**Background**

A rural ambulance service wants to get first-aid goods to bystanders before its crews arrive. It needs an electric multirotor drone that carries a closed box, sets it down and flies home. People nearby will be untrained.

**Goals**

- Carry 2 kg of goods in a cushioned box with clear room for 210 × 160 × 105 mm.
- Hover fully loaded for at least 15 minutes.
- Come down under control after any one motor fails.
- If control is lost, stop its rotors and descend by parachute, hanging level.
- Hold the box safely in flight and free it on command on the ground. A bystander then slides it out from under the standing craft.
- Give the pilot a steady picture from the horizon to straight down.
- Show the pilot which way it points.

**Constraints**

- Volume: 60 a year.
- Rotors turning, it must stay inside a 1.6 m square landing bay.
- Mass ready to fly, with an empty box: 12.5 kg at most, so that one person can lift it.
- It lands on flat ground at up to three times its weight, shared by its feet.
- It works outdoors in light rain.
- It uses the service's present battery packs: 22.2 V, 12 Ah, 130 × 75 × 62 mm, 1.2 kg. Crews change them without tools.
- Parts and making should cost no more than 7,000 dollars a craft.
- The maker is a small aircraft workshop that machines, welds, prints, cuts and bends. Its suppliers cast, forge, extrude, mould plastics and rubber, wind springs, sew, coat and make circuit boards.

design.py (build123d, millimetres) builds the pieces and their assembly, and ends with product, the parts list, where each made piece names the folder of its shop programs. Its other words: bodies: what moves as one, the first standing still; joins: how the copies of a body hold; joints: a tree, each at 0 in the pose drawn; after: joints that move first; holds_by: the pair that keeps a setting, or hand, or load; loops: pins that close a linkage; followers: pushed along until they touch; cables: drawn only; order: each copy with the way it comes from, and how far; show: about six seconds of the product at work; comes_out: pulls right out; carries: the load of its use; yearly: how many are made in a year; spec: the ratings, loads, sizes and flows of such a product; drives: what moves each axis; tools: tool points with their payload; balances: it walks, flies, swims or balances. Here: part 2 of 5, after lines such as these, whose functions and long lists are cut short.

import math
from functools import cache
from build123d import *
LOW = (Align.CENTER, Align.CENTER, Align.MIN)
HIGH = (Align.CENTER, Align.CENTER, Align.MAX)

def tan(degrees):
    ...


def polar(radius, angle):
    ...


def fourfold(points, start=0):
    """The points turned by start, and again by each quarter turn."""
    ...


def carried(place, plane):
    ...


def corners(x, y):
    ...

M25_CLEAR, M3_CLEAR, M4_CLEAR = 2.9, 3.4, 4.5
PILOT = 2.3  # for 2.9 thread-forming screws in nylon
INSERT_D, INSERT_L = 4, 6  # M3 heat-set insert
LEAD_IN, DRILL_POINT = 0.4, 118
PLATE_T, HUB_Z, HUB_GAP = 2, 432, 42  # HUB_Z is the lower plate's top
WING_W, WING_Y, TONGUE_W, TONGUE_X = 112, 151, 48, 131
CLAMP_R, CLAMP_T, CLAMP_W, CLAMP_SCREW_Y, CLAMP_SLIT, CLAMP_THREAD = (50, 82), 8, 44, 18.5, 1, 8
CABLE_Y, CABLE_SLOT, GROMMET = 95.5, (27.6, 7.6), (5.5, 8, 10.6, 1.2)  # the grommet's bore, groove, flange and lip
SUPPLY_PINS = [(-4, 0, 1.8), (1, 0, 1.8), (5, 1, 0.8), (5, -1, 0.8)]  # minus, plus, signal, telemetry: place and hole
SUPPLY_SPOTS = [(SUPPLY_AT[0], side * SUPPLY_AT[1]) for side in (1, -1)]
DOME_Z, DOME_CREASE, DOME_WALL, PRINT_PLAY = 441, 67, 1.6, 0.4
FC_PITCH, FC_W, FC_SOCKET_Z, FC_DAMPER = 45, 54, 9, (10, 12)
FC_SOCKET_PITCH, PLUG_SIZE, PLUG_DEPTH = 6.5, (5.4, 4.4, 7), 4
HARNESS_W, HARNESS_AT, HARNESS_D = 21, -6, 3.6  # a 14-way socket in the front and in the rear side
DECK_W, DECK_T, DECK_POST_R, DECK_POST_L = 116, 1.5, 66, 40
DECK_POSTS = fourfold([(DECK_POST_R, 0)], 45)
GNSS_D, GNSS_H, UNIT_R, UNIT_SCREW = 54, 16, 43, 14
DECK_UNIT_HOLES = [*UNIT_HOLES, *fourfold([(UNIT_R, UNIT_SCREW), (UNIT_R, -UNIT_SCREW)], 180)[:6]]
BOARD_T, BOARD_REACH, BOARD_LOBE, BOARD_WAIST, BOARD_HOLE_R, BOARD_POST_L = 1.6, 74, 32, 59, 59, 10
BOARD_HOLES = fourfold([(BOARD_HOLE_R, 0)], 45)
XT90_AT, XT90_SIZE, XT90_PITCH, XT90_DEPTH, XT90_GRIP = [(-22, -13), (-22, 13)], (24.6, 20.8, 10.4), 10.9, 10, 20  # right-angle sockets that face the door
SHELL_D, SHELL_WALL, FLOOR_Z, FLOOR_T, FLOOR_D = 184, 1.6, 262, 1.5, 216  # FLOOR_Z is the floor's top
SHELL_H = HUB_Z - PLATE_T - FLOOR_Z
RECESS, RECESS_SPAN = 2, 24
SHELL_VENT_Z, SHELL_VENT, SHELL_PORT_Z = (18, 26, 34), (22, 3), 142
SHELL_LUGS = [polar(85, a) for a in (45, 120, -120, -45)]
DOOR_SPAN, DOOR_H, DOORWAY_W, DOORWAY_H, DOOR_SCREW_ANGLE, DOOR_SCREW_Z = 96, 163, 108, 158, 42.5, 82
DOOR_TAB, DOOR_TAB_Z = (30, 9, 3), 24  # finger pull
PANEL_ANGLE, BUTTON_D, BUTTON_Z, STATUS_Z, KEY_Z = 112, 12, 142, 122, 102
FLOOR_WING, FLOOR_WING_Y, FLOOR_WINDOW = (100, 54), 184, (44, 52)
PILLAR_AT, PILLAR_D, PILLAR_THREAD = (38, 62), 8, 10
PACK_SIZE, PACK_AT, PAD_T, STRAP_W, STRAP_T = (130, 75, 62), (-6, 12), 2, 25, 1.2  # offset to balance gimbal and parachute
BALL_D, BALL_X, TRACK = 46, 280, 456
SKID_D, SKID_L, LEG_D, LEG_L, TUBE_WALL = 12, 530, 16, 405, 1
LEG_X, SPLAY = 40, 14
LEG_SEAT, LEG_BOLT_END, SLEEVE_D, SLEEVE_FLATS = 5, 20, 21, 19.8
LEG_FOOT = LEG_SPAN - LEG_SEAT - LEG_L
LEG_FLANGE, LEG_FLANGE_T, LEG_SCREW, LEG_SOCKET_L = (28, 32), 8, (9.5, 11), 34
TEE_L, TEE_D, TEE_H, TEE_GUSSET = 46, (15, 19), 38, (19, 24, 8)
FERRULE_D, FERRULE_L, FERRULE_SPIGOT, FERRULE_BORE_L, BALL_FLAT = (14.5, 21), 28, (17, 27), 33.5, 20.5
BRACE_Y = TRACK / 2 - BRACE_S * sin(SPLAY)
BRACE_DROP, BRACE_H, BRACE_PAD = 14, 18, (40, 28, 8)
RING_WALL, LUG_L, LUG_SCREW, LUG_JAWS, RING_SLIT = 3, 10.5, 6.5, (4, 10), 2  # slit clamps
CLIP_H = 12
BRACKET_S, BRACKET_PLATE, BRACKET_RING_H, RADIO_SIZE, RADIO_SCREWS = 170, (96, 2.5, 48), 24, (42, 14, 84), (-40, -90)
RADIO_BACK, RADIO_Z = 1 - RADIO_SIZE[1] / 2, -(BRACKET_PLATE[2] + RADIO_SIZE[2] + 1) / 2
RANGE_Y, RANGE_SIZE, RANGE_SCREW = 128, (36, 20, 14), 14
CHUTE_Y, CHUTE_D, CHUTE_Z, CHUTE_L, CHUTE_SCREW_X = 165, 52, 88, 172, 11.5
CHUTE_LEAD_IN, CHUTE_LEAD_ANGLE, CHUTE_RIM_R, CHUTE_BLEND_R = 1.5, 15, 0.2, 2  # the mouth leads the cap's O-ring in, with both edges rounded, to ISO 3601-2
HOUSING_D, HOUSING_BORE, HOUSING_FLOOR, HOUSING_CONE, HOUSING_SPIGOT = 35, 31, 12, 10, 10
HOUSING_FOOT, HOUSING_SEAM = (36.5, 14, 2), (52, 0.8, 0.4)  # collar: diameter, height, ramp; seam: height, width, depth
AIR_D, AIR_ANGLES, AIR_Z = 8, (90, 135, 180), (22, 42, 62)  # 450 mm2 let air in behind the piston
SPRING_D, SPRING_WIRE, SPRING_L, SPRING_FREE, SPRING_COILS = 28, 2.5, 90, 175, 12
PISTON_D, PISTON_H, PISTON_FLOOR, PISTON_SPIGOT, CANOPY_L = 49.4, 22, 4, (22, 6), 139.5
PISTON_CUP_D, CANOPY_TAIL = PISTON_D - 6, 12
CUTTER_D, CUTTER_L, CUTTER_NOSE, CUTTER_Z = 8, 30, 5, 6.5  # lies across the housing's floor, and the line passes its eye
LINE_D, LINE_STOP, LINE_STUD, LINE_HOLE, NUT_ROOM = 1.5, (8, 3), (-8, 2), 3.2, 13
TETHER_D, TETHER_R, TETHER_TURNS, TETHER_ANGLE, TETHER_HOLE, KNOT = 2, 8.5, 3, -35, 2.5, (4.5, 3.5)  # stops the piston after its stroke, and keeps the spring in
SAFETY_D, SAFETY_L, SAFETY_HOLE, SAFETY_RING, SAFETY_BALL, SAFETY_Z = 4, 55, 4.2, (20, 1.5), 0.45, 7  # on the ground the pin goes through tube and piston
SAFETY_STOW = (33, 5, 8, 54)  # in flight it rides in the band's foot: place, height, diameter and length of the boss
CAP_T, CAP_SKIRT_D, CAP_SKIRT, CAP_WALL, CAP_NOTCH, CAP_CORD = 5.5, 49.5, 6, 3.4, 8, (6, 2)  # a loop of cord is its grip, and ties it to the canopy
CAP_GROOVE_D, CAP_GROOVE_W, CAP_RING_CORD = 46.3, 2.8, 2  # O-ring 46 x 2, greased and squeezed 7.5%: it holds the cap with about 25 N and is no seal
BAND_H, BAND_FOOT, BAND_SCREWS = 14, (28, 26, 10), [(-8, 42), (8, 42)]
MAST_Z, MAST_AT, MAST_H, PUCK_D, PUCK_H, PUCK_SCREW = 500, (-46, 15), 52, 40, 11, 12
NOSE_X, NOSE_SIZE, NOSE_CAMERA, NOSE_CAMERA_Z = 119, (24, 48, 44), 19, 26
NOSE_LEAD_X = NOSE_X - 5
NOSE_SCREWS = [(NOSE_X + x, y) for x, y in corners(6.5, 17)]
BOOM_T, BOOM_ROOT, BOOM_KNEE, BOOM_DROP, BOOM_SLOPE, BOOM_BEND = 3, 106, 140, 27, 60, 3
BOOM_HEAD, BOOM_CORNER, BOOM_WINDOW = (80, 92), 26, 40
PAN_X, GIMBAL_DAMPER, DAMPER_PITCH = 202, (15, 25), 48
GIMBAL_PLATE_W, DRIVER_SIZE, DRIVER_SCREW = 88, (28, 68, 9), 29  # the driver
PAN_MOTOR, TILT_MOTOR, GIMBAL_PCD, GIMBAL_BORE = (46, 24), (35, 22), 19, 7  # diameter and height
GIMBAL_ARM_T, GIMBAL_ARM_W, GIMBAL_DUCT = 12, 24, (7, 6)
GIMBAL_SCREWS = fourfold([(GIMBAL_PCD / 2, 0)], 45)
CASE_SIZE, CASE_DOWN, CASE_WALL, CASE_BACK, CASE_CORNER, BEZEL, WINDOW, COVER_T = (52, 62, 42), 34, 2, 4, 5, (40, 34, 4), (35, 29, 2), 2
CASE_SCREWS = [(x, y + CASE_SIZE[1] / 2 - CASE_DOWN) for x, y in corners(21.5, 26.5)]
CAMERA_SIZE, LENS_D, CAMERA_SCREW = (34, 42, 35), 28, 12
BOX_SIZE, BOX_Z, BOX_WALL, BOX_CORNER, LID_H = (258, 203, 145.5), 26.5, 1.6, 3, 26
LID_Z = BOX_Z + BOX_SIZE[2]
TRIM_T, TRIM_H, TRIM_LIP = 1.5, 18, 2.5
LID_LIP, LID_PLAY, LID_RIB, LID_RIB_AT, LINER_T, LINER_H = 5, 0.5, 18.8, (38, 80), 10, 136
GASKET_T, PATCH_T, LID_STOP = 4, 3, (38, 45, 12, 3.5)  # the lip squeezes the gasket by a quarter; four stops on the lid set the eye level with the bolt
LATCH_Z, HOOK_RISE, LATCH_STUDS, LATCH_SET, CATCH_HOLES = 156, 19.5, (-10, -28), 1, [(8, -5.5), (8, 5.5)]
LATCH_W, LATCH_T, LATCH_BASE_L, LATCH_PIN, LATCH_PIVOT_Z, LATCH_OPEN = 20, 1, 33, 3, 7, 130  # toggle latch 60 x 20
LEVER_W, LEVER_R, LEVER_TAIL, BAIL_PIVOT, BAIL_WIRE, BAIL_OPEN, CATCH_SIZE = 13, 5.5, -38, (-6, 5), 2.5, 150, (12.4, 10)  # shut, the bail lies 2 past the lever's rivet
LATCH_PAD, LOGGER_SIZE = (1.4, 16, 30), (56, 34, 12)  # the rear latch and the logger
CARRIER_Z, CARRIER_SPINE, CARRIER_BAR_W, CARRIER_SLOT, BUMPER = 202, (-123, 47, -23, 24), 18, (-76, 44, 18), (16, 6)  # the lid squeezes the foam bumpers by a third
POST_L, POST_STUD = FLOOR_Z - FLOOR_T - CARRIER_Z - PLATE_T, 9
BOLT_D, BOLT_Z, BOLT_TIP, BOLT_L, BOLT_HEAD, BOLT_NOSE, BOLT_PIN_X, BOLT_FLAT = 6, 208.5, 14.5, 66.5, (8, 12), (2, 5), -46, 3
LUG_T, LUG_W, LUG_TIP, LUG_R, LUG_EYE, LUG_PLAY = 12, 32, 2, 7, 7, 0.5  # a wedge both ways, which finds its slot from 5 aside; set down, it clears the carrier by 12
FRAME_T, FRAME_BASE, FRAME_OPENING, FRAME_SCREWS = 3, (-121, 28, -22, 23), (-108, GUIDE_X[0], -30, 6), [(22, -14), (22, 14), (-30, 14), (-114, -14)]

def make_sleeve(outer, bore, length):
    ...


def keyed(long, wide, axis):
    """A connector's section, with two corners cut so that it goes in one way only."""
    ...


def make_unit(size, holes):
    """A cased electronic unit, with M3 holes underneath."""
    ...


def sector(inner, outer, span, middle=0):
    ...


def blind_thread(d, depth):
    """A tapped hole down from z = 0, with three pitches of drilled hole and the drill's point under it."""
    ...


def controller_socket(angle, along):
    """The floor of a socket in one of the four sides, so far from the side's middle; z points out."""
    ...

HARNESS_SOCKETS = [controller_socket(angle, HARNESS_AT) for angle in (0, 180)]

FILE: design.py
@cache
def make_flight_controller():
    with BuildPart() as part:
        with BuildSketch():
            RectangleRounded(FC_W, FC_W, 4)
            with GridLocations(FC_PITCH, FC_PITCH, 2, 2):
                Circle(M3_CLEAR / 2, mode=Mode.SUBTRACT)
        extrude(amount=2)
        with PolarLocations(0, 2, 0, 180):
            Box(FC_W, 36, 14, align=LOW)
        Box(34, 34, 23, align=LOW)  # isolated inertial unit
        chamfer(part.edges().group_by(Axis.Z)[-1], 2)
        with BuildSketch(*[Plane(controller_socket(angle, number * FC_SOCKET_PITCH)) for angle in range(0, 360, 90) for number in (range(-2, 3) if angle % 180 else [2])]):
            add(keyed(*PLUG_SIZE[:2], Axis.Y))
        extrude(amount=PLUG_DEPTH, mode=Mode.SUBTRACT)
        with BuildSketch(*map(Plane, HARNESS_SOCKETS)):
            add(keyed(HARNESS_W, PLUG_SIZE[1], Axis.Y))
        extrude(amount=PLUG_DEPTH, mode=Mode.SUBTRACT)
    return part.part


@cache
def make_deck():
    with BuildPart() as part:
        with BuildSketch():
            RectangleRounded(DECK_W, DECK_W, 14)
            with Locations(*DECK_POSTS, *DECK_UNIT_HOLES):
                Circle(M3_CLEAR / 2, mode=Mode.SUBTRACT)
            with PolarLocations(CLAMP_R[0], 4, 45):  # a key reaches the arms' pin screws
                Circle(3.5, mode=Mode.SUBTRACT)
            with Locations((0, UNIT_R)):
                SlotOverall(56, 16, mode=Mode.SUBTRACT)
        extrude(amount=DECK_T)
    return part.part


@cache
def make_gnss_puck(d, high, screw_y):
    with BuildPart() as part:
        Cylinder(d / 2, high, align=LOW)
        fillet(part.edges().sort_by(Axis.Z)[-1], 0.5 * high)
        with Locations((0, screw_y), (0, -screw_y)):
            Cylinder(3 / 2, 6, align=LOW, mode=Mode.SUBTRACT)
    return part.part


BOARD_OUTLINE = fourfold([(BOARD_REACH, -BOARD_LOBE), (BOARD_REACH, BOARD_LOBE), (BOARD_WAIST, BOARD_LOBE), (BOARD_LOBE, BOARD_WAIST)])


@cache
def make_distribution_board():
    with BuildPart() as part:
        with BuildSketch() as plan:
            Polygon(*BOARD_OUTLINE, align=None)
            fillet(plan.vertices(), 2)
            with Locations(*BOARD_HOLES):
                Circle(3.2 / 2, mode=Mode.SUBTRACT)
            with Locations(*XT90_AT), GridLocations(0, XT90_PITCH, 1, 2):
                Circle(3.8 / 2, mode=Mode.SUBTRACT)
            for x, y, hole in SUPPLY_PINS:
                with Locations(*fourfold([(u + x, v + y) for u, v in SUPPLY_SPOTS])):
                    Circle(hole / 2, mode=Mode.SUBTRACT)
        extrude(amount=BOARD_T)
    return part.part


XT90_MOUTH = Pos(-XT90_SIZE[0], 0, XT90_SIZE[2] / 2) * Rot(0, -90, 0)  # z points out of the socket


def xt90_section(wall=0):
    with BuildSketch() as sketch:
        Rectangle(XT90_SIZE[2] - 2 * wall, XT90_SIZE[1] - 2 * wall)
        chamfer(sketch.vertices().group_by(Axis.Y)[0], 2.5)  # keyed
    return sketch.sketch


@cache
def make_battery_socket():
    with BuildPart() as part:  # XT90PW, male
        with BuildSketch(Plane(XT90_MOUTH)):
            add(xt90_section())
        extrude(amount=-XT90_SIZE[0] - 2.5)
        with BuildSketch(Plane(XT90_MOUTH)):
            add(xt90_section(1))
        extrude(amount=-XT90_DEPTH, mode=Mode.SUBTRACT)
        with GridLocations(0, XT90_PITCH, 1, 2):
            Cylinder(3.6 / 2, BOARD_T + 1.5, align=HIGH)
    return part.part


@cache
def make_battery_plug():
    with BuildPart() as part:  # XT90-S, female
        extrude(xt90_section(0.2), amount=XT90_GRIP)
        extrude(xt90_section(0.98), amount=0.5 - XT90_DEPTH)
    return part.part


# ---- body

def shell_section(radius):
    with BuildSketch() as sketch:
        Circle(radius)
        for angle in (0, 90, -90):
            wider = 2 * math.degrees((SHELL_D / 2 - radius) / radius)
            add(sector(radius - RECESS, radius + 1, RECESS_SPAN + wider, angle), mode=Mode.SUBTRACT)
    return sketch.sketch


@cache
def make_shell():
    outer = SHELL_D / 2
    with BuildPart() as part:
        extrude(shell_section(outer), amount=SHELL_H)
        extrude(shell_section(outer - SHELL_WALL), amount=SHELL_H, mode=Mode.SUBTRACT)
        extrude(sector(outer - RECESS - SHELL_WALL, outer - 1, DOOR_SPAN + 2, 180), amount=DOOR_H + 2)  # jamb
        for side in (-1, 1):
            with Locations(Rot(0, 0, 180 + side * DOOR_SCREW_ANGLE) * Pos(outer - RECESS - 1, 0, DOOR_SCREW_Z) * Rot(0, 90, 0)):
                Cylinder(4.5, INSERT_L + 1, align=HIGH)
                Cylinder(INSERT_D / 2, 20, mode=Mode.SUBTRACT)
        extrude(sector(outer - RECESS, outer + 1, DOOR_SPAN, 180), amount=DOOR_H, mode=Mode.SUBTRACT)
        Box(SHELL_D, DOORWAY_W, DOORWAY_H, align=(Align.MAX, Align.CENTER, Align.MIN), mode=Mode.SUBTRACT)
        with Locations(*SHELL_LUGS):
            Cylinder(6, 11, align=LOW)
            Cylinder(PILOT / 2, 11, align=LOW, mode=Mode.SUBTRACT)
        for angle in (0, 90, -90):
            with BuildSketch(carried(Rot(0, 0, angle), Plane.YZ.offset(outer - 8))):
                with Locations(*[(0, z) for z in SHELL_VENT_Z]):
                    SlotOverall(*SHELL_VENT)
            extrude(amount=10, mode=Mode.SUBTRACT)
        with BuildSketch(Plane.YZ.offset(outer - 8)):  # the gimbal's lead and its plug pass here
            with Locations((0, SHELL_PORT_Z)):
                SlotOverall(24, 7)
        extrude(amount=10, mode=Mode.SUBTRACT)
        for z, hole in ((BUTTON_Z, BUTTON_D + 0.4), (STATUS_Z, 5.3), (KEY_Z, BUTTON_D + 0.4)):
            with Locations(Rot(0, 0, PANEL_ANGLE) * Pos(outer, 0, z) * Rot(0, 90, 0)):
                Cylinder(hole / 2 + 3.5, 4, align=HIGH)
                Cylinder(hole / 2, 10, mode=Mode.SUBTRACT)
    return part.part


@cache
def make_battery_door():
    outer = SHELL_D / 2
    with BuildPart() as part:
        extrude(sector(outer - RECESS, outer, DOOR_SPAN - 0.6, 180), amount=DOOR_H - 0.6)
        with BuildSketch(Plane.XZ):  # finger pull, with a lip at its edge
            with Locations((1 - outer, DOOR_TAB_Z)):
                Rectangle(DOOR_TAB[1], DOOR_TAB[2], align=(Align.MAX, Align.CENTER))
            with Locations((1 - outer - DOOR_TAB[1], DOOR_TAB_Z)):
                Circle(DOOR_TAB[2] / 2 + 1)
        extrude(amount=DOOR_TAB[0] / 2, both=True)
        for side in (-1, 1):
            with Locations(Rot(0, 0, 180 + side * DOOR_SCREW_ANGLE) * Pos(outer, 0, DOOR_SCREW_Z - 0.3) * Rot(0, 90, 0)):
                Cylinder(M3_CLEAR / 2, 10, mode=Mode.SUBTRACT)
    return part.part


@cache
def make_arming_button():
    with BuildPart() as part:
        Cylinder(BUTTON_D / 2 + 1, 1.5, align=LOW)
        Cylinder(BUTTON_D / 2 - 2, 3, align=LOW)
        Cylinder(BUTTON_D / 2, 14, align=HIGH)
        Box(6, 0.6, 19, align=HIGH)
    return part.part


@cache
def make_key_switch():
    with BuildPart() as part:
        Cylinder(BUTTON_D / 2 + 1, 2, align=LOW)
        chamfer(part.edges().sort_by(Axis.Z)[-1], 0.8)
        Cylinder(BUTTON_D / 2, 14, align=HIGH)
        Box(6, 0.6, 19, align=HIGH)
        with Locations((0, 0, 2)):  # keyway
            Box(5, 1.4, 8, align=HIGH, mode=Mode.SUBTRACT)
    return part.part


@cache
def make_button_nut():
    with BuildPart() as part:
        with BuildSketch():
            RegularPolygon(BUTTON_D / 2 + 1, 6, major_radius=False)
            Circle(BUTTON_D / 2, mode=Mode.SUBTRACT)
        extrude(amount=3)
    return part.part


@cache
def make_status_lamp():
    with BuildPart() as part:
        Cylinder(2.5, 8.6, align=LOW)
        fillet(part.edges().sort_by(Axis.Z)[-1], 2.3)
        Cylinder(2.9, 1, align=LOW)
        Box(3, 0.5, 4, align=HIGH)
    return part.part


def chute_holes(y):
    return [(x, y) for x in (CHUTE_SCREW_X, -CHUTE_SCREW_X)]


@cache
def make_floor():
    with BuildPart() as part:
        with BuildSketch() as plan:
            Circle(FLOOR_D / 2)
            for side in (1, -1):
                half = [(FLOOR_WING[0] / 2, 80), (FLOOR_WING[1] / 2, CHUTE_Y - 20), (FLOOR_WING[1] / 2, FLOOR_WING_Y)]
                Polygon(*[(side * x, side * y) for x, y in half], *[(-side * x, side * y) for x, y in reversed(half)], align=None)
            fillet(plan.vertices().filter_by(lambda v: abs(v.Y) > 1), 10)
            with Locations(*corners(*PILLAR_AT), *chute_holes(CHUTE_Y), *chute_holes(-CHUTE_Y)):
                Circle(M4_CLEAR / 2, mode=Mode.SUBTRACT)
            with Locations(*SHELL_LUGS, (RANGE_SCREW, RANGE_Y), (-RANGE_SCREW, RANGE_Y)):
                Circle(M3_CLEAR / 2, mode=Mode.SUBTRACT)
            with Locations((0, -CHUTE_Y)):
                Circle(NUT_ROOM / 2, mode=Mode.SUBTRACT)
            with Locations((0, CABLE_Y), (0, -CABLE_Y)):
                SlotOverall(*CABLE_SLOT, mode=Mode.SUBTRACT)
            with Locations(PACK_AT):
                with GridLocations(PACK_SIZE[0] + STRAP_T, 0, 2, 1):
                    RectangleRounded(3, STRAP_W + 2, 1, mode=Mode.SUBTRACT)
                with GridLocations(FLOOR_WINDOW[0] + 14, 0, 2, 1):
                    RectangleRounded(*FLOOR_WINDOW, 8, mode=Mode.SUBTRACT)
        extrude(amount=FLOOR_T)
    return part.part


@cache
def make_pillar():
    with BuildPart() as part:
        Cylinder(PILLAR_D / 2, SHELL_H, align=LOW)
        chamfer(part.edges().filter_by(GeomType.CIRCLE), LEAD_IN)
        with Locations(Pos(0, 0, SHELL_H), Rot(180, 0, 0)):
            add(blind_thread(4, PILLAR_THREAD), mode=Mode.SUBTRACT)
    return part.part


@cache
def make_battery():
    with BuildPart() as part:
        Box(*PACK_SIZE, align=LOW)
        fillet(part.edges(), 3)
    return part.part


@cache
def make_battery_pad():
    with BuildPart() as part:
        with BuildSketch():
            RectangleRounded(PACK_SIZE[0] - 6, PACK_SIZE[1] - 6, 5)
        extrude(amount=PAD_T)
    return part.part


@cache
def make_battery_strap():
    high = FLOOR_T + PAD_T + 2 * PACK_SIZE[2]
    with BuildPart() as part:
        with BuildSketch(Plane.XZ):
            with Locations((0, high / 2)):
                RectangleRounded(PACK_SIZE[0] + 2 * STRAP_T, high + 2 * STRAP_T, 2)
                RectangleRounded(PACK_SIZE[0], high, 0.8, mode=Mode.SUBTRACT)
        extrude(amount=STRAP_W / 2, both=True)
    return part.part


# ---- landing gear

@cache
def make_leg():
    with BuildPart() as part:
        add(make_sleeve(LEG_D, LEG_D - 2 * TUBE_WALL, LEG_L))
        with Locations(*[Pos(0, 0, z) * Rot(0, 90, 0) for z in (LEG_BOLT_END, LEG_L - LEG_BOLT_END)]):
            Hole(3.1 / 2)
    return part.part


def make_skid():
    return make_sleeve(SKID_D, SKID_D - 2 * TUBE_WALL, SKID_L)


@cache
def make_leg_socket():
    leaning = Rot(SPLAY, 0, 0)
    with BuildPart() as part:
        with BuildSketch():
            RectangleRounded(*LEG_FLANGE, 4)
        extrude(amount=-LEG_SOCKET_L)
        split(bisect_by=Plane(leaning).offset(-LEG_FLANGE_T))
        with Locations(leaning * Pos(0, 0, -LEG_FLANGE_T)):
            Cylinder(SLEEVE_D / 2, LEG_SOCKET_L - LEG_FLANGE_T, align=HIGH)
            with GridLocations(SLEEVE_FLATS + 2, 0, 2, 1):  # flats for the bolt's head and nut
                Box(2, SLEEVE_D, LEG_SOCKET_L, align=HIGH, mode=Mode.SUBTRACT)
        with Locations(*corners(*LEG_SCREW)):
            Cylinder(3 / 2, LEG_FLANGE_T + 5, align=HIGH, mode=Mode.SUBTRACT)
        with Locations(leaning * Pos(0, 0, -LEG_SEAT)):
            Cylinder(LEG_D / 2 + 0.05, LEG_SOCKET_L, align=HIGH, mode=Mode.SUBTRACT)
        with Locations(leaning * Pos(0, 0, -LEG_SEAT - LEG_BOLT_END) * Rot(0, 90, 0)):
            Hole(3.1 / 2)
    return part.part


@cache
def make_skid_tee():
    reach, rise, thick = TEE_GUSSET
    with BuildPart() as part:
        with BuildSketch():
            with BuildLine():
                Polyline((-TEE_L / 2, TEE_D[0] / 2), (-TEE_L / 2, 0), (TEE_L / 2, 0), (TEE_L / 2, TEE_D[0] / 2))
                ThreePointArc((TEE_L / 2, TEE_D[0] / 2), (0, TEE_D[1] / 2), (-TEE_L / 2, TEE_D[0] / 2))
            make_face()
        revolve(axis=Axis.X)
        with Locations((0, 0, LEG_FOOT)):
            Cylinder(SLEEVE_D / 2, TEE_H - LEG_FOOT, align=LOW)
            Cone(TEE_D[0] / 2, SLEEVE_D / 2, LEG_FOOT, align=HIGH)
        with BuildSketch(Plane.XZ):
            Polygon((reach, 0), (reach, TEE_D[0] / 2), (LEG_D / 2, rise), (-LEG_D / 2, rise), (-reach, TEE_D[0] / 2), (-reach, 0), align=None)
        extrude(amount=thick / 2, both=True)
        with Locations((0, 0, LEG_FOOT)):
            Cylinder(LEG_D / 2 + 0.1, TEE_H, align=LOW, mode=Mode.SUBTRACT)
        chamfer(part.edges().group_by(Axis.Z)[-1], 0.6)
        with Locations(Rot(0, 90, 0)):
            Hole(SKID_D / 2 + 0.1)
        with Locations(Pos(0, 0, LEG_FOOT + LEG_BOLT_END) * Rot(0, 90, 0)):
            Hole(3.2 / 2)
            with Locations((0, 0, SLEEVE_FLATS / 2 + 1), (0, 0, -SLEEVE_FLATS / 2 - 1)):  # seats for the bolt's head and nut
                Cylinder(4, 2, mode=Mode.SUBTRACT)
    return part.part


@cache
def make_ferrule():
    with BuildPart() as part:
        Cone(FERRULE_D[0] / 2, FERRULE_D[1] / 2, FERRULE_L, align=HIGH)
        Cylinder(FERRULE_SPIGOT[0] / 2, FERRULE_SPIGOT[1], align=LOW)
        chamfer(part.edges().sort_by(Axis.Z)[-1], 1)
        with Locations((0, 0, -FERRULE_L)):
            Cylinder(SKID_D / 2 + 0.05, FERRULE_BORE_L, align=LOW, mode=Mode.SUBTRACT)
    return part.part


@cache
def make_ball_foot():
    with BuildPart() as part:
        Sphere(BALL_D / 2)
        split(bisect_by=Plane.XY.offset(-BALL_FLAT))
        with Locations((0, 0, -BALL_FLAT)):
            Cylinder(FERRULE_SPIGOT[0] / 2 + 0.05, FERRULE_SPIGOT[1] + 1, align=LOW, mode=Mode.SUBTRACT)
    return part.part


def clamp_ring(d, high):
    """A ring for a tube along z, with lugs toward +x."""
    with BuildPart() as part:
        with BuildSketch():
            Circle(d / 2 + RING_WALL)
            with Locations((0, (LUG_JAWS[0] - LUG_JAWS[1]) / 2)):
                RectangleRounded(d / 2 + LUG_L, sum(LUG_JAWS), 1, align=(Align.MIN, Align.CENTER))
        extrude(amount=high / 2, both=True)
    return part.part


def clamp_cuts(d, high):
    """Its bore, slit and screw hole."""
    with BuildPart() as part:
        Cylinder(d / 2 + 0.05, 3 * high)
        with Locations((0, 0, -high / 2), Pos(0, 0, high / 2) * Rot(180, 0, 0)):
            Cone(d / 2 + 0.55, d / 2 + 0.05, 0.5, align=LOW)
        Box(d / 2 + LUG_L + 1, RING_SLIT, high + 2, align=(Align.MIN, Align.CENTER, Align.CENTER))
        with Locations(Pos(d / 2 + LUG_SCREW, 0, 0) * Rot(-90, 0, 0)):
            Cylinder(3.1 / 2, LUG_JAWS[0], align=LOW)
            Cylinder(PILOT / 2, LUG_JAWS[1], align=HIGH)
    return part.part


def clamp_screw(d):
    return Pos(d / 2 + LUG_SCREW, LUG_JAWS[0], 0) * Rot(-90, 0, 0)


LEG_PAIR = [Pos(LEG_X, 0, 0), Pos(-LEG_X, 0, 0) * Rot(0, 180, 0)]  # lugs outward
BRACE_RINGS = Rot(SPLAY, 0, 0) * Pos(0, 0, -BRACE_DROP)


@cache
def make_leg_brace():
    pad_y = CHUTE_Y - BRACE_Y
    with BuildPart() as part:
        with BuildSketch(carried(BRACE_RINGS, Plane.YZ)):
            with Locations((4.5, 0)):
                RectangleRounded(10, BRACE_H - 2, 3)
        extrude(amount=LEG_X, both=True)
        with BuildSketch():
            with Locations((0, pad_y + 2)):
                RectangleRounded(*BRACE_PAD[:2], 4)
        extrude(amount=-BRACE_PAD[2])
        with Locations(BRACE_RINGS), Locations(*LEG_PAIR):
            add(clamp_ring(LEG_D, BRACE_H))
            add(clamp_cuts(LEG_D, BRACE_H), mode=Mode.SUBTRACT)
        with Locations(*chute_holes(pad_y)):
            Hole(M4_CLEAR / 2)
        with Locations((0, pad_y)):
            Hole(NUT_ROOM / 2)
    return part.part


@cache
def make_aerial_clip(reach, d):
    with BuildPart() as part:
        add(clamp_ring(LEG_D, CLIP_H))
        with BuildSketch():
            with Locations((0, reach / 2)):
                SlotCenterToCenter(reach, d + 4, rotation=90)
        extrude(amount=CLIP_H / 2, both=True)
        with Locations((0, reach)):
            Hole(d / 2 + 0.1)
        add(clamp_cuts(LEG_D, CLIP_H), mode=Mode.SUBTRACT)
    return part.part


@cache
def make_aerial(d, length):
    with BuildPart() as part:
        Cylinder(d / 2, length, align=LOW)
        fillet(part.edges().sort_by(Axis.Z)[-1], 0.4 * d)
    return part.part


@cache
def make_radio_bracket():
    wide, thick, high = BRACKET_PLATE
    front = LEG_D / 2 + RING_WALL
    with BuildPart() as part:
        with BuildSketch(Plane.XZ.offset(-front - 0.2)):
            RectangleRounded(wide, high, 5)
        extrude(amount=thick)
        with Locations((0, RADIO_BACK - 3, -high / 2)):
            Box(RADIO_SIZE[0], front - RADIO_BACK + 2, 4, align=(Align.CENTER, Align.MIN, Align.MIN))
        with BuildSketch(Plane.XZ.offset(-RADIO_BACK)):  # tongue behind the radio
            with Locations((0, -high / 2 + 3)):
                RectangleRounded(24, -RADIO_SCREWS[1] - high / 2 + 11, 2, align=(Align.CENTER, Align.MAX))
            with Locations(*[(0, z) for z in RADIO_SCREWS]):
                Circle(M3_CLEAR / 2, mode=Mode.SUBTRACT)
        extrude(amount=3)
        with Locations(*LEG_PAIR):
            add(clamp_ring(LEG_D, BRACKET_RING_H))
            add(clamp_cuts(LEG_D, BRACKET_RING_H), mode=Mode.SUBTRACT)
    return part.part


@cache
def make_range_sensor():
    with BuildPart() as part:
        add(make_unit(RANGE_SIZE, ((RANGE_SCREW, 0), (-RANGE_SCREW, 0))))
        with Locations((7, 0, RANGE_SIZE[2]), (-7, 0, RANGE_SIZE[2])):
            Cylinder(5, 1, align=HIGH, mode=Mode.SUBTRACT)
    return part.part


# ---- parachute launcher

CHUTE_BORE = CHUTE_D - 2 * TUBE_WALL
CHUTE_MOUTH = [(CHUTE_BORE / 2 + CHUTE_LEAD_IN * tan(CHUTE_LEAD_ANGLE), CHUTE_L), (CHUTE_BORE / 2, CHUTE_L - CHUTE_LEAD_IN)]
HOUSING_OUTSIDE = [(HOUSING_FOOT[0] / 2, 0), (HOUSING_FOOT[0] / 2, HOUSING_FOOT[1]), (HOUSING_D / 2, HOUSING_FOOT[1] + HOUSING_FOOT[2]),
                   (HOUSING_D / 2, CHUTE_Z - HOUSING_CONE - 3), (CHUTE_D / 2, CHUTE_Z - 3), (CHUTE_D / 2, CHUTE_Z),
                   (CHUTE_BORE / 2 - 0.2, CHUTE_Z), (CHUTE_BORE / 2 - 0.2, CHUTE_Z + HOUSING_SPIGOT - LEAD_IN), (CHUTE_BORE / 2 - 0.2 - LEAD_IN, CHUTE_Z + HOUSING_SPIGOT)]
HOUSING_INSIDE = [(CHUTE_BORE / 2 - 2, CHUTE_Z + HOUSING_SPIGOT), (CHUTE_BORE / 2 - 2, CHUTE_Z - 2), (HOUSING_BORE / 2, CHUTE_Z - HOUSING_CONE - 1), (HOUSING_BORE / 2, HOUSING_FLOOR)]
PISTON_Z, TETHER_AT, KNOT_SEAT = HOUSING_FLOOR + SPRING_L, polar(TETHER_R, TETHER_ANGLE), (KNOT[0] + 0.5, KNOT[1] + 0.5)
CUTTER_SEAT = Pos(0, -CUTTER_NOSE, CUTTER_Z) * Rot(-90, 0, 0)  # z points out of the housing


@cache
def make_spring_housing():
    with BuildPart() as part:
        with BuildSketch(Plane.XZ):
            Polygon((0, 0), *HOUSING_OUTSIDE, *HOUSING_INSIDE, (0, HOUSING_FLOOR), align=None)
        revolve(axis=Axis.Z)
        with BuildSketch(Plane.XY.offset(HOUSING_SEAM[0])):
            Circle(HOUSING_D)
            Circle(HOUSING_D / 2 - HOUSING_SEAM[2], mode=Mode.SUBTRACT)
        extrude(amount=HOUSING_SEAM[1], mode=Mode.SUBTRACT)
        Hole(LINE_HOLE / 2)
        with Locations(CUTTER_SEAT):
            Cylinder(CUTTER_D / 2 + 0.05, HOUSING_D, align=LOW, mode=Mode.SUBTRACT)
        with Locations(*chute_holes(0)):
            Cylinder(4 / 2, HOUSING_FLOOR, align=LOW, mode=Mode.SUBTRACT)
        with Locations(TETHER_AT):
            Cylinder(TETHER_HOLE / 2, HOUSING_FLOOR, align=LOW, mode=Mode.SUBTRACT)
            Cylinder(KNOT_SEAT[0] / 2, KNOT_SEAT[1], align=LOW, mode=Mode.SUBTRACT)
        with Locations((*TETHER_AT, KNOT_SEAT[1])):
            Cone(KNOT_SEAT[0] / 2, 0, KNOT_SEAT[0] / 2 / tan(DRILL_POINT / 2), align=LOW, mode=Mode.SUBTRACT)
        with Locations(*[Rot(0, 0, angle) * Pos(0, 0, z) * Rot(0, 90, 0) for angle in AIR_ANGLES for z in AIR_Z]):
            Cylinder(AIR_D / 2, HOUSING_D, align=LOW, mode=Mode.SUBTRACT)
    return part.part


@cache
def make_launcher_tube():
    with BuildPart() as part:
        with BuildSketch(Plane.XZ) as wall:
            Polygon((CHUTE_BORE / 2, 0), (CHUTE_D / 2, 0), (CHUTE_D / 2, CHUTE_L), *CHUTE_MOUTH, align=None)
            for corner, radius in zip(CHUTE_MOUTH, (CHUTE_RIM_R, CHUTE_BLEND_R)):
                fillet(wall.vertices().sort_by_distance(corner)[0], radius)
        revolve(axis=Axis.Z)
        with Locations(Pos(0, 0, PISTON_Z + SAFETY_Z - CHUTE_Z) * Rot(0, 90, 0)):
            Hole(SAFETY_HOLE / 2)
    return part.part


def make_launcher_spring():
    return make_sleeve(SPRING_D, SPRING_D - 2 * SPRING_WIRE, SPRING_L)


@cache
def make_piston():
    with BuildPart() as part:
        Cylinder(PISTON_D / 2, PISTON_H, align=LOW)
        Cylinder(PISTON_SPIGOT[0] / 2, PISTON_SPIGOT[1], align=HIGH)
        chamfer(part.edges().sort_by(Axis.Z)[0], 1)
        with Locations((0, 0, PISTON_FLOOR)):
            Cylinder(PISTON_CUP_D / 2, PISTON_H, align=LOW, mode=Mode.SUBTRACT)
        Hole(LINE_HOLE / 2)
        with Locations((0, 0, PISTON_FLOOR)):  # the line's stop lies under the safety pin
            Cylinder(LINE_STOP[0] / 2 + 0.1, LINE_STOP[1], align=HIGH, mode=Mode.SUBTRACT)
        with Locations(TETHER_AT):
            Hole(TETHER_HOLE / 2)
        with Locations(Pos(0, 0, SAFETY_Z) * Rot(0, 90, 0)):
            Hole(SAFETY_HOLE / 2)
    return part.part


@cache
def make_line_cutter():
    with BuildPart() as part:
        Cylinder(CUTTER_D / 2, CUTTER_L, align=LOW)
        chamfer(part.edges().filter_by(GeomType.CIRCLE), LEAD_IN)
        with Locations(Pos(0, 0, CUTTER_NOSE) * Rot(90, 0, 0)):
            Hole(LINE_HOLE / 2)
    return part.part


@cache
def make_fuse_line():
    """Wire rope with a swaged stop in the piston and a swaged stud under the housing: it keeps the spring cocked."""
    with BuildPart() as part:
        Cylinder(LINE_D / 2, PISTON_Z + PISTON_FLOOR, align=LOW)
        with Locations((0, 0, PISTON_Z + PISTON_FLOOR)):
            Cylinder(LINE_STOP[0] / 2, LINE_STOP[1], align=HIGH)
        with Locations((0, 0, LINE_STUD[0])):
            Cylinder(3 / 2, LINE_STUD[1] - LINE_STUD[0], align=LOW)
    return part.part


@cache
def make_piston_tether():
    """Coiled inside the spring, and knotted under the housing's floor and on the piston's."""
    low, high, steps = HOUSING_FLOOR + 8, PISTON_Z - PISTON_SPIGOT[1] - 8, 8 * TETHER_TURNS
    knots = (0.5, PISTON_Z + PISTON_FLOOR)
    with BuildPart() as part:
        with BuildLine():
            Line((TETHER_R, 0, knots[0] + 1), (TETHER_R, 0, HOUSING_FLOOR))
            Spline((TETHER_R, 0, HOUSING_FLOOR), *[(*polar(TETHER_R, 45 * k), low + (high - low) * k / steps) for k in range(1, steps)], (TETHER_R, 0, high + 8), tangents=((0, 0, 1), (0, 0, 1)))
            Line((TETHER_R, 0, high + 8), (TETHER_R, 0, knots[1] + 1))
        with BuildSketch(Plane.XY.offset(knots[0] + 1)), Locations((TETHER_R, 0)):
            Circle(TETHER_D / 2)
        sweep()
        with Locations(*[(TETHER_R, 0, z) for z in knots]):
            Cylinder(KNOT[0] / 2, KNOT[1], align=LOW)
    return part.part


@cache
def make_safety_pin():
    """Detent pin with a pull ring; the sprung ball near its tip keeps it in."""
    (ring, wire), tip = SAFETY_RING, SAFETY_L + 6
    with BuildPart() as part:
        Cylinder(SAFETY_D / 2, tip, align=HIGH)
        chamfer(part.edges().sort_by(Axis.Z)[0], 0.8)
        Cylinder(SAFETY_D / 2 + 1, 5, align=LOW)
        with Locations((0, SAFETY_D / 2 + SAFETY_BALL - 1.2, -SAFETY_L - 0.3)):
            Sphere(1.2)
        with Locations(Pos(0, 0, 2.5 + ring / 2) * Rot(90, 0, 0)):
            Torus(ring / 2, wire / 2)
    return part.part


@cache
def make_canopy():
    with BuildPart() as part:
        Cylinder(CHUTE_BORE / 2 - 0.3, CANOPY_L - CAP_SKIRT - CAP_T + 1, align=LOW)
        Cylinder(CHUTE_BORE / 2 - CAP_WALL - 0.3, CANOPY_L, align=LOW)
        fillet(part.edges().sort_by(Axis.Z)[-1], 2)
        Cylinder(PISTON_CUP_D / 2 - 0.3, CANOPY_TAIL, align=HIGH)
    return part.part


@cache
def make_launcher_cap():
    with BuildPart() as part:
        Cylinder(CHUTE_D / 2, CAP_T, align=LOW)
        chamfer(part.edges().sort_by(Axis.Z)[-1], 2)
        Cylinder(CAP_SKIRT_D / 2, CAP_SKIRT, align=HIGH)
        chamfer(part.edges().sort_by(Axis.Z)[0], LEAD_IN)
        with BuildSketch(Plane.XY.offset(-CAP_SKIRT / 2)):
            Circle(CHUTE_D / 2)
            Circle(CAP_GROOVE_D / 2, mode=Mode.SUBTRACT)
        extrude(amount=CAP_GROOVE_W / 2, both=True, mode=Mode.SUBTRACT)
        with Locations((0, 0, CAP_T - 2)):
            Cylinder(CHUTE_BORE / 2 - CAP_WALL, CAP_T + CAP_SKIRT, align=HIGH, mode=Mode.SUBTRACT)
        with Locations((0, CHUTE_D / 2, CAP_T - 2)):  # the bridle leaves here
            Box(CAP_NOTCH, 14, CAP_T + CAP_SKIRT, align=HIGH, mode=Mode.SUBTRACT)
        with GridLocations(2 * CAP_CORD[0], 0, 2, 1):
            Hole(CAP_CORD[1] / 2)
    return part.part


@cache
def make_cap_ring():
    with BuildPart() as part:
        Torus((CAP_GROOVE_D + CAP_RING_CORD) / 2, CAP_RING_CORD / 2)
    return part.part


BAND_RING = Pos(0, 0, BAND_H / 2) * Rot(180, 0, 0)


@cache
def make_launcher_band():
    wide, long, high = BAND_FOOT
    with BuildPart() as part:
        with BuildSketch():
            with Locations((0, CHUTE_D / 2 - 3)):
                RectangleRounded(wide, long, 3, align=(Align.CENTER, Align.MIN))
        extrude(amount=high)
        with Locations(BAND_RING):
            add(clamp_ring(CHUTE_D, BAND_H))
            add(clamp_cuts(CHUTE_D, BAND_H), mode=Mode.SUBTRACT)
        with Locations(*BAND_SCREWS):
            Hole(PILOT / 2)
        with Locations(Pos(0, *SAFETY_STOW[:2]) * Rot(0, 90, 0)):
            Cylinder(SAFETY_STOW[2] / 2, SAFETY_STOW[3])
            Hole(SAFETY_HOLE / 2)
    return part.part


MAST_RING = Rot(0, 0, 45)

@cache
def make_aerial_mast():
    reach, angle = math.hypot(*MAST_AT), math.degrees(math.atan2(MAST_AT[1], MAST_AT[0]))
    root = CHUTE_D / 2 + 1
    with BuildPart() as part:
        with BuildSketch(carried(Rot(0, 0, angle), Plane.XZ)):
            Polygon((root, -CLIP_H / 2), (root + 7, -CLIP_H / 2), (root + 9, MAST_H - 20), (reach + 4, MAST_H - 1), (root + 4, MAST_H - 1), (root + 1, CLIP_H), align=None)
        extrude(amount=3, both=True)
        with BuildSketch(Plane.XY.offset(MAST_H)):
            with Locations(MAST_AT):
                Circle(PUCK_D / 2 - 2)
                with Locations((0, PUCK_SCREW), (0, -PUCK_SCREW)):
                    Circle(M3_CLEAR / 2, mode=Mode.SUBTRACT)
        extrude(amount=-3)
        with Locations(MAST_RING):
            add(clamp_ring(CHUTE_D, CLIP_H))
            add(clamp_cuts(CHUTE_D, CLIP_H), mode=Mode.SUBTRACT)
    return part.part


# ---- nose and gimbal

@cache
def make_nose_block():
    long, wide, high = NOSE_SIZE
    with BuildPart() as part:
        with BuildSketch():
            RectangleRounded(long, wide, 3)
        extrude(amount=high)
        chamfer(part.edges().group_by(Axis.Z)[-1], 2)
        with Locations((-long / 2, 0, INSERT_L + 4)):  # hollowed from behind
            Box(long - 4, wide - 6, high - INSERT_L - 7, align=(Align.MIN, Align.CENTER, Align.MIN), mode=Mode.SUBTRACT)
        with Locations((0, 0, NOSE_CAMERA_Z - NOSE_CAMERA / 2)):
            Box(long, NOSE_CAMERA + 0.5, NOSE_CAMERA + 0.5, align=LOW, mode=Mode.SUBTRACT)
        with Locations(*[(x - NOSE_X, y) for x, y in NOSE_SCREWS]):
            Cylinder(INSERT_D / 2, INSERT_L + 2, align=LOW, mode=Mode.SUBTRACT)
        with Locations((NOSE_LEAD_X - NOSE_X, 0)):
            Cylinder(3, NOSE_CAMERA_Z, align=LOW, mode=Mode.SUBTRACT)
            Cylinder(GROMMET[2] / 2 + 0.2, GROMMET[3] + 0.4, align=LOW, mode=Mode.SUBTRACT)
    return part.part


@cache
def make_nose_camera():
    with BuildPart() as part:
        Box(NOSE_CAMERA, NOSE_CAMERA, 8, align=HIGH)
        Cylinder(7, 3, align=LOW)
        with Locations((0, 0, 3)):
            Cylinder(5.5, 0.8, align=HIGH, mode=Mode.SUBTRACT)
    return part.part


BOOM_FOOT = BOOM_KNEE + BOOM_DROP / tan(BOOM_SLOPE)
DAMPER_HOLES = corners(DAMPER_PITCH / 2, DAMPER_PITCH / 2)


def boom_plan(stretch=0):
    """Seen from above; with stretch, the flat blank."""
    with BuildSketch() as sketch:
        with Locations((BOOM_ROOT, 0)):
            RectangleRounded(PAN_X + stretch - BOOM_ROOT, TONGUE_W, 3, align=(Align.MIN, Align.CENTER))
        with Locations((PAN_X + stretch, 0)):
            RectangleRounded(*BOOM_HEAD, BOOM_CORNER)
            Circle(BOOM_WINDOW / 2, mode=Mode.SUBTRACT)
            with Locations(*DAMPER_HOLES):
                Circle(M3_CLEAR / 2, mode=Mode.SUBTRACT)
        with Locations(*NOSE_SCREWS):
            Circle(M3_CLEAR / 2, mode=Mode.SUBTRACT)
        with Locations((NOSE_LEAD_X, 0)):
            Circle(GROMMET[1] / 2, mode=Mode.SUBTRACT)
    return sketch.sketch


@cache
def make_gimbal_boom():
    with BuildPart() as part:
        with BuildSketch(Plane.XZ):
            with BuildLine():
                FilletPolyline((BOOM_ROOT - 1, BOOM_T / 2), (BOOM_KNEE, BOOM_T / 2), (BOOM_FOOT, BOOM_T / 2 - BOOM_DROP),
                               (PAN_X + BOOM_HEAD[0], BOOM_T / 2 - BOOM_DROP), radius=BOOM_BEND + BOOM_T / 2)
            trace(line_width=BOOM_T)
        extrude(amount=BOOM_HEAD[1], both=True)
        extrude(boom_plan(), amount=2 * BOOM_DROP, both=True, mode=Mode.INTERSECT)
    return part.part


@cache
def make_gimbal_plate():
    with BuildPart() as part:
        with BuildSketch():
            RectangleRounded(GIMBAL_PLATE_W, GIMBAL_PLATE_W, 22)
            Circle(GROMMET[1] / 2, mode=Mode.SUBTRACT)
            with Locations(*DAMPER_HOLES, (0, DRIVER_SCREW), (0, -DRIVER_SCREW)):
                Circle(M3_CLEAR / 2, mode=Mode.SUBTRACT)
            with Locations(*GIMBAL_SCREWS):
                Circle(M25_CLEAR / 2, mode=Mode.SUBTRACT)
            with Locations((32, 0), (-32, 0)):
                SlotOverall(28, 10, rotation=90, mode=Mode.SUBTRACT)
        extrude(amount=PLATE_T)
    return part.part


@cache
def make_gimbal_driver():
    with BuildPart() as part:
        add(make_unit((*DRIVER_SIZE[:2], DRIVER_SIZE[2] + 4), ((0, DRIVER_SCREW), (0, -DRIVER_SCREW))))
        Box(DRIVER_SIZE[0], 2 * DRIVER_SCREW - 10, 4, align=LOW, mode=Mode.SUBTRACT)
    return part.part


@cache
def make_gimbal_stator(d, high):
    with BuildPart() as part:
        Cylinder(d / 2, 8, align=LOW)
        chamfer(part.edges().sort_by(Axis.Z)[0], 0.8)
        Cylinder(d / 2 - 2.5, high - 6.5, align=LOW)
        Hole(GIMBAL_BORE / 2 + 1.03)
        with Locations(*GIMBAL_SCREWS):
            Cylinder(2.5 / 2, 5, align=LOW, mode=Mode.SUBTRACT)
    return part.part


@cache
def make_gimbal_rotor(d, high):
    with BuildPart() as part:
        with Locations((0, 0, high)):
            Cylinder(d / 2, high - 8.5, align=HIGH)
        chamfer(part.edges().sort_by(Axis.Z)[-1], 0.8)
        Cylinder(d / 2 - 2.2, high - 6.4, align=LOW, mode=Mode.SUBTRACT)
        with Locations((0, 0, high)):
            Cylinder(GIMBAL_BORE / 2 + 1, high - 1, align=HIGH)
            with Locations(*GIMBAL_SCREWS):
                Cylinder(2.5 / 2, 5, align=HIGH, mode=Mode.SUBTRACT)
        Hole(GIMBAL_BORE / 2)
    return part.part


def arm_ends(reach, drop):
    """The two motor faces of a gimbal arm; z points into the motor."""
    return [Location(), Pos(-reach, 0, -drop) * Rot(0, 90, 0)]


@cache
def make_gimbal_arm(first_d, reach, drop, bend):
    mid = GIMBAL_ARM_T / 2
    start = carried(Pos(0, 0, -mid), Plane.YZ)
    with BuildPart() as part:
        with BuildLine(Plane.XZ) as spine:
            FilletPolyline((0, -mid), (-reach - mid, -mid), (-reach - mid, -drop), radius=bend)
        with BuildSketch(start):
            RectangleRounded(GIMBAL_ARM_W, GIMBAL_ARM_T - 0.6, 3.5)
        sweep(path=spine.line)
        for end, d in zip(arm_ends(reach, drop), (first_d, TILT_MOTOR[0])):
            with BuildSketch(Plane(end * Rot(90, 0, 0))) as disc:
                Rectangle(d / 2, GIMBAL_ARM_T, align=(Align.MIN, Align.MAX))
                fillet(disc.vertices().group_by(Axis.X)[-1].sort_by(Axis.Y)[0], 3)
            revolve(axis=Axis(end))
            with Locations(end):
                Cylinder(6, GIMBAL_ARM_T - 2, align=HIGH, mode=Mode.SUBTRACT)
                with Locations(Rot(180, 0, 0) * Pos(0, 0, GIMBAL_ARM_T)), Locations(*GIMBAL_SCREWS):
                    CounterBoreHole(M25_CLEAR / 2, 2.5, mid, GIMBAL_ARM_T)
        with BuildSketch(start):  # duct for the leads
            RectangleRounded(GIMBAL_DUCT[1], GIMBAL_DUCT[0], 1.5)
        sweep(path=spine.line, mode=Mode.SUBTRACT)
        with Locations((-reach, 0, -drop)):  # its mouth, at the motor's terminals
            Box(mid, GIMBAL_DUCT[1] + 0.4, GIMBAL_PCD / 2 + 5, align=(Align.MAX, Align.CENTER, Align.MIN), mode=Mode.SUBTRACT)
    return part.part


CASE_MIDDLE = (0, CASE_SIZE[1] / 2 - CASE_DOWN)
CAMERA_Z = CASE_SIZE[2] - CAMERA_SIZE[2] / 2  # the lens axis, from the motor's face; the camera looks along -y
CAMERA_SIGHT = Pos(0, -CASE_DOWN, CAMERA_Z) * Rot(90, 0, 0)


@cache
def make_camera_case():
    wide, long, deep = CASE_SIZE
    with BuildPart() as part:
        with BuildSketch():
            with Locations(CASE_MIDDLE):
                RectangleRounded(wide, long, CASE_CORNER)
        extrude(amount=deep)
        chamfer(part.edges().group_by(Axis.Z)[0], 1.5)
        with BuildSketch(Plane.XY.offset(CASE_BACK)):
            with Locations(CASE_MIDDLE):
                Rectangle(wide - 2 * CASE_WALL, long - 2 * CASE_WALL)
            with Locations(*CASE_SCREWS):
                Circle(3.8, mode=Mode.SUBTRACT)
            with Locations(CASE_MIDDLE):
                RectangleRounded(wide - 2 * CASE_WALL, long - 2 * CASE_WALL, CASE_CORNER, mode=Mode.INTERSECT)
        extrude(amount=deep, mode=Mode.SUBTRACT)
        with BuildSketch(Plane(CAMERA_SIGHT)):  # bezel round the window
            RectangleRounded(*BEZEL[:2], 5)
            RectangleRounded(WINDOW[0] + 0.4, WINDOW[1] + 0.4, 3.2, mode=Mode.SUBTRACT)
        extrude(amount=BEZEL[2])
        with Locations(CAMERA_SIGHT):
            Cylinder(LENS_D / 2 - 1, 2 * CASE_WALL + 1, mode=Mode.SUBTRACT)
        with Locations((0, 0, CASE_BACK)):
            Hole(GIMBAL_BORE / 2)
            with Locations(*GIMBAL_SCREWS):
                Hole(M25_CLEAR / 2)
        with Locations(*[(x, y, deep) for x, y in CASE_SCREWS]):
            Hole(PILOT / 2, 10)
    return part.part


@cache
def make_camera_cover():
    with BuildPart() as part:
        with BuildSketch():
            with Locations(CASE_MIDDLE):
                RectangleRounded(*CASE_SIZE[:2], CASE_CORNER)
        extrude(amount=COVER_T)
        chamfer(part.edges().group_by(Axis.Z)[-1], 0.8)
        with Locations(*CASE_SCREWS, (0, CAMERA_SCREW), (0, -CAMERA_SCREW)):
            Hole(3.2 / 2)
    return part.part


@cache
def make_camera():
    with BuildPart() as part:
        add(make_unit(CAMERA_SIZE, ((0, CAMERA_SCREW), (0, -CAMERA_SCREW))))
        with Locations(Pos(0, 0, CASE_SIZE[2] - CAMERA_Z) * Rot(-90, 0, 0) * Pos(0, 0, CAMERA_SIZE[1] / 2 - 1)):
            Cylinder(LENS_D / 2, CASE_DOWN - CASE_WALL - CAMERA_SIZE[1] / 2 + 0.5, align=LOW)
    return part.part


@cache
def make_camera_window():
    with BuildPart() as part:
        with BuildSketch():
            RectangleRounded(*WINDOW[:2], 3)
        extrude(amount=WINDOW[2])
    return part.part


# ---- box and release

BOX_INNER = (BOX_SIZE[0] - 2 * BOX_WALL, BOX_SIZE[1] - 2 * BOX_WALL)
LINER_FLOOR = (BOX_INNER[0] - 2 * LINER_T, BOX_INNER[1] - 2 * LINER_T)
LIP_INNER = (BOX_INNER[0] - 2 * (LID_PLAY + BOX_WALL), BOX_INNER[1] - 2 * (LID_PLAY + BOX_WALL))
LINER_WINDOW = (LATCH_PAD[1] + 3, LATCH_PAD[2] + 3)
ACROSS = Rot(90, 0, 0)
LATCH_FACES = [Rot(0, 0, turn) * Location(Plane((BOX_SIZE[0] / 2, 0, LATCH_Z), x_dir=(0, 0, 1), z_dir=(1, 0, 0))) for turn in (0, 180)]


@cache
def make_box_tub():
    with BuildPart() as part:
        with BuildSketch():
            RectangleRounded(*BOX_SIZE[:2], BOX_CORNER)
        extrude(amount=BOX_SIZE[2])
        with Locations((0, 0, BOX_WALL)):
            Box(*BOX_INNER, BOX_SIZE[2], align=LOW, mode=Mode.SUBTRACT)
        with Locations((0, 0, -BOX_Z)), Locations(*LATCH_FACES):
            with Locations((sum(LATCH_STUDS) / 2, 0, -BOX_WALL)):
                Box(LATCH_PAD[2], LATCH_PAD[1], LATCH_PAD[0], align=HIGH)
        with BuildSketch(*[Plane(Pos(0, 0, -BOX_Z) * face) for face in LATCH_FACES]):  # slots, to set each latch to its catch
            with Locations(*[(x, 0) for x in LATCH_STUDS]):
                SlotCenterToCenter(2 * LATCH_SET, M3_CLEAR)
        extrude(amount=-5, mode=Mode.SUBTRACT)
    return part.part


@cache
def make_box_trim():
    with BuildPart() as part:
        with BuildSketch():
            RectangleRounded(BOX_SIZE[0] + 2 * (TRIM_T + PRINT_PLAY), BOX_SIZE[1] + 2 * (TRIM_T + PRINT_PLAY), BOX_CORNER + TRIM_T)
        extrude(amount=TRIM_H)
        fillet(part.edges().group_by(Axis.Z)[0], TRIM_T)
        with BuildSketch(Plane.XY.offset(TRIM_T)):
            RectangleRounded(BOX_SIZE[0] + 2 * PRINT_PLAY, BOX_SIZE[1] + 2 * PRINT_PLAY, BOX_CORNER)
        extrude(amount=TRIM_H, mode=Mode.SUBTRACT)
        with BuildSketch():
            RectangleRounded(BOX_SIZE[0] - 2 * TRIM_LIP, BOX_SIZE[1] - 2 * TRIM_LIP, BOX_CORNER)
        extrude(amount=TRIM_H, mode=Mode.SUBTRACT)
    return part.part


@cache
def make_box_lid():
    ceiling, eye = LID_H - BOX_WALL, BOLT_Z - LID_Z - (LUG_EYE - BOLT_D) / 2
    foot, top = LID_H + LID_STOP[3], eye + LUG_R
    with BuildPart() as lug:  # it hangs on the bolt
        with BuildSketch(Plane.YZ):
            with Locations((0, eye)):
                Circle(LUG_R)
            with Locations((0, ceiling)):
                Rectangle(LUG_W, foot - ceiling, align=(Align.CENTER, Align.MIN))
            make_hull()
            with Locations((0, eye)):
                Circle(LUG_EYE / 2, mode=Mode.SUBTRACT)
        extrude(amount=LUG_T / 2, both=True)
        with BuildSketch(Plane.XZ):
            Polygon((-LUG_T / 2, 0), (LUG_T / 2, 0), (LUG_T / 2, foot), (LUG_TIP / 2, top), (0, top + 1), (-LUG_TIP / 2, top), (-LUG_T / 2, foot), align=None)
        extrude(amount=LUG_W, both=True, mode=Mode.INTERSECT)
    with BuildPart() as part:
        with BuildSketch():
            RectangleRounded(*BOX_SIZE[:2], BOX_CORNER)
        extrude(amount=LID_H)
        fillet(part.edges().group_by(Axis.Z)[-1], 2)
        with BuildSketch():  # lip inside the tub
            RectangleRounded(BOX_INNER[0] - 2 * LID_PLAY, BOX_INNER[1] - 2 * LID_PLAY, 2)
        extrude(amount=-LID_LIP)
        chamfer(part.edges().group_by(Axis.Z)[0], 0.6)
        with Locations((0, 0, 2)):
            Box(*BOX_INNER, ceiling - 2, align=LOW, mode=Mode.SUBTRACT)
            Box(*LIP_INNER, 2 + LID_LIP, align=HIGH, mode=Mode.SUBTRACT)
        with Locations((0, 0, ceiling)):
            with Locations((0, 0), (0, LID_RIB_AT[1]), (0, -LID_RIB_AT[1])):
                Box(BOX_INNER[0], BOX_WALL, LID_RIB, align=HIGH)
            with Locations((0, 0), (LID_RIB_AT[0], 0), (-LID_RIB_AT[0], 0)):
                Box(BOX_WALL, BOX_INNER[1], LID_RIB, align=HIGH)
        with Locations(*[(x, y, LID_H) for x, y in corners(*LID_STOP[:2])]):
            Cone(LID_STOP[2] / 2, LID_STOP[2] / 2 - 1, LID_STOP[3], align=LOW)
        add(lug.part)
        with Locations((0, 0, -LID_Z)), Locations(*LATCH_FACES), Locations((HOOK_RISE, 0)):
            with Locations((LID_Z + ceiling - LATCH_Z - HOOK_RISE, 0, -BOX_WALL)):
                Box(LID_RIB, LATCH_W, 8, align=(Align.MAX, Align.CENTER, Align.MAX))
            with Locations(*CATCH_HOLES):
                Hole(PILOT / 2, 11)
    return part.part


@cache
def make_liner_panel(long, wide, slot=False):
    with BuildPart() as part:
        with BuildSketch():
            Rectangle(long, wide)
            if slot:  # room for the latch's nuts
                with Locations((0, LATCH_Z + sum(LATCH_STUDS) / 2 - BOX_Z - BOX_WALL - wide / 2)):
                    RectangleRounded(*LINER_WINDOW, 1, mode=Mode.SUBTRACT)
        extrude(amount=LINER_T)
    return part.part


@cache
def make_liner_patch():
    """Shuts that room off from the goods."""
    with BuildPart() as part:
        with BuildSketch():
            RectangleRounded(*LINER_WINDOW, 1)
        extrude(amount=PATCH_T)
    return part.part


@cache
def make_lid_gasket():
    """Lies on the wall liners, under the lid's lip and liner."""
    with BuildPart() as part:
        with BuildSketch():
            Rectangle(*BOX_INNER)
            Rectangle(*LINER_FLOOR, mode=Mode.SUBTRACT)
        extrude(amount=GASKET_T)
    return part.part


@cache
def make_logger():
    with BuildPart() as part:
        Box(*LOGGER_SIZE, align=LOW)
        fillet(part.edges().filter_by(Axis.Z), 5)
    return part.part


@cache
def make_latch_base():
    wide, ear = LEVER_W - 2 * LATCH_T - 0.3, LEVER_R - LATCH_T - 0.3
    with BuildPart() as part:
        with BuildSketch(Plane.XZ):  # two ears carry the lever's rivet
            with Locations((0, LATCH_PIVOT_Z)):
                Circle(ear)
                Rectangle(2 * ear, LATCH_PIVOT_Z, align=(Align.CENTER, Align.MAX))
        extrude(amount=wide / 2, both=True)
        Box(3 * ear, wide - 2 * LATCH_T, 2 * LATCH_PIVOT_Z, align=LOW, mode=Mode.SUBTRACT)
        with Locations((ear, 0, 0)):
            Box(LATCH_BASE_L + ear, wide, LATCH_T, align=(Align.MAX, Align.CENTER, Align.MIN))
        with Locations(Pos(0, 0, LATCH_PIVOT_Z) * ACROSS):
            Cylinder(LATCH_PIN / 2, LEVER_W + 1.4)
            with Locations((0, 0, LEVER_W / 2 + 0.4), (0, 0, -LEVER_W / 2 - 0.4)):
                Cylinder(0.8 * LATCH_PIN, 0.6)
        with Locations(*[(stud, 0) for stud in LATCH_STUDS]):
            Cylinder(3 / 2, 8, align=HIGH)
    return part.part


@cache
def make_latch_hasp():
    """The toggle's lever."""
    top = LATCH_PIVOT_Z + LEVER_R
    with BuildPart() as part:
        with BuildSketch(Plane.XZ):
            with Locations((0, LATCH_PIVOT_Z)):
                Circle(LEVER_R)
            with Locations(BAIL_PIVOT):
                Circle(BAIL_WIRE / 2 + LATCH_T)
            with Locations((0.72 * LEVER_TAIL, top - LATCH_T)):
                Circle(LATCH_T)
            make_hull()
        extrude(amount=LEVER_W / 2, both=True)
        with Locations((0, 0, top - LATCH_T)):
            Box(-2 * LEVER_TAIL, LEVER_W - 2 * LATCH_T, top, align=HIGH, mode=Mode.SUBTRACT)
            Box(2 * LEVER_R, LEVER_W - 2 * LATCH_T, 4 * LATCH_T, align=(Align.MIN, Align.CENTER, Align.CENTER), mode=Mode.SUBTRACT)
        with BuildSketch(Plane.XZ):  # finger tab
            Polygon(*[(share * LEVER_TAIL, top + rise * LATCH_T) for share, rise in ((0.7, 0), (0.85, 0), (1, 2), (1, 1), (0.85, -1), (0.7, -1))], align=None)
        extrude(amount=LEVER_W / 2, both=True)
        for (x, z), d in (((0, LATCH_PIVOT_Z), LATCH_PIN), (BAIL_PIVOT, BAIL_WIRE)):
            with Locations(Pos(x, 0, z) * ACROSS):
                Hole(d / 2 + 0.05)
    return part.part


@cache
def make_latch_bail():
    (x, z), y, end = BAIL_PIVOT, (LATCH_W - BAIL_WIRE) / 2, HOOK_RISE + BAIL_WIRE / 2 + 0.03
    with BuildPart() as part:
        with BuildLine():
            FilletPolyline((x - BAIL_WIRE / 2, -y, z), (end, -y, z), (end, y, z), (x - BAIL_WIRE / 2, y, z), radius=1.3 * BAIL_WIRE)
        with BuildSketch(Plane.YZ.offset(x - BAIL_WIRE / 2)):
            with Locations((-y, z)):
                Circle(BAIL_WIRE / 2)
        sweep()
        with Locations(*[Pos(x, side * y, z) * Rot(side * 90, 0, 0) for side in (1, -1)]):  # its ends turn in through the lever's flanges
            Cylinder(BAIL_WIRE / 2 - 0.01, y - LEVER_W / 2 + LATCH_T, align=LOW)
    return part.part


@cache
def make_catch_plate():
    curl = BAIL_PIVOT[1] + 0.75 * BAIL_WIRE
    with BuildPart() as part:
        with BuildSketch(Plane.XZ):  # the hook curls over the bail
            with Locations((BAIL_WIRE, curl)):
                Circle(BAIL_WIRE + LATCH_T)
                Circle(BAIL_WIRE, mode=Mode.SUBTRACT)
                Rectangle(2 * BAIL_WIRE, 2 * BAIL_WIRE, align=(Align.MAX, Align.MIN), mode=Mode.INTERSECT)
            Rectangle(LATCH_T, curl, align=(Align.MAX, Align.MIN))
        extrude(amount=CATCH_SIZE[1] / 2, both=True)
        with BuildSketch():
            RectangleRounded(CATCH_SIZE[0], LATCH_W, 1.5, align=(Align.MIN, Align.CENTER))
            with Locations(*CATCH_HOLES):
                Circle(M3_CLEAR / 2, mode=Mode.SUBTRACT)
        extrude(amount=LATCH_T)
    return part.part


@cache
def make_carrier_plate():
    x0, x1, y0, y1 = CARRIER_SPINE
    with BuildPart() as part:
        with BuildSketch() as plan:
            with Locations(((x0 + x1) / 2, (y0 + y1) / 2)):
                Rectangle(x1 - x0, y1 - y0)
            with GridLocations(2 * PILLAR_AT[0], 0, 2, 1):
                Rectangle(CARRIER_BAR_W, 2 * LID_RIB_AT[1] + CARRIER_BAR_W)
            fillet(plan.vertices(), 8)
            RectangleRounded(LUG_T + 2 * LUG_PLAY, LUG_W + 2 * LUG_PLAY, 1, mode=Mode.SUBTRACT)
            with Locations(*corners(*PILLAR_AT)):
                Circle(M4_CLEAR / 2, mode=Mode.SUBTRACT)
            with Locations(*FRAME_SCREWS):
                Circle(M3_CLEAR / 2, mode=Mode.SUBTRACT)
            with Locations((CARRIER_SLOT[0], 0)):
                SlotOverall(*CARRIER_SLOT[1:], mode=Mode.SUBTRACT)
        extrude(amount=PLATE_T)
    return part.part


@cache
def make_carrier_post():
    with BuildPart() as part:
        Cylinder(PILLAR_D / 2, POST_L, align=LOW)
        with Locations((0, 0, POST_L)):
            Cylinder(2.9 / 2, 1.5, align=LOW)  # thread relief, in the floor's hole
            with Locations((0, 0, 1.5)):
                Cylinder(4 / 2, POST_STUD - 1.5, align=LOW)
        chamfer(part.edges().sort_by(Axis.Z)[-1], 0.5)
        with Locations(Rot(180, 0, 0)):
            add(blind_thread(4, PILLAR_THREAD), mode=Mode.SUBTRACT)
        with Locations(Pos(0, 0, POST_L / 2) * Rot(0, 90, 0)):  # for a tommy bar
            Hole(3 / 2)
    return part.part


@cache
def make_bumper():
    with BuildPart() as part:
        Cylinder(BUMPER[0] / 2, BUMPER[1], align=LOW)
    return part.part
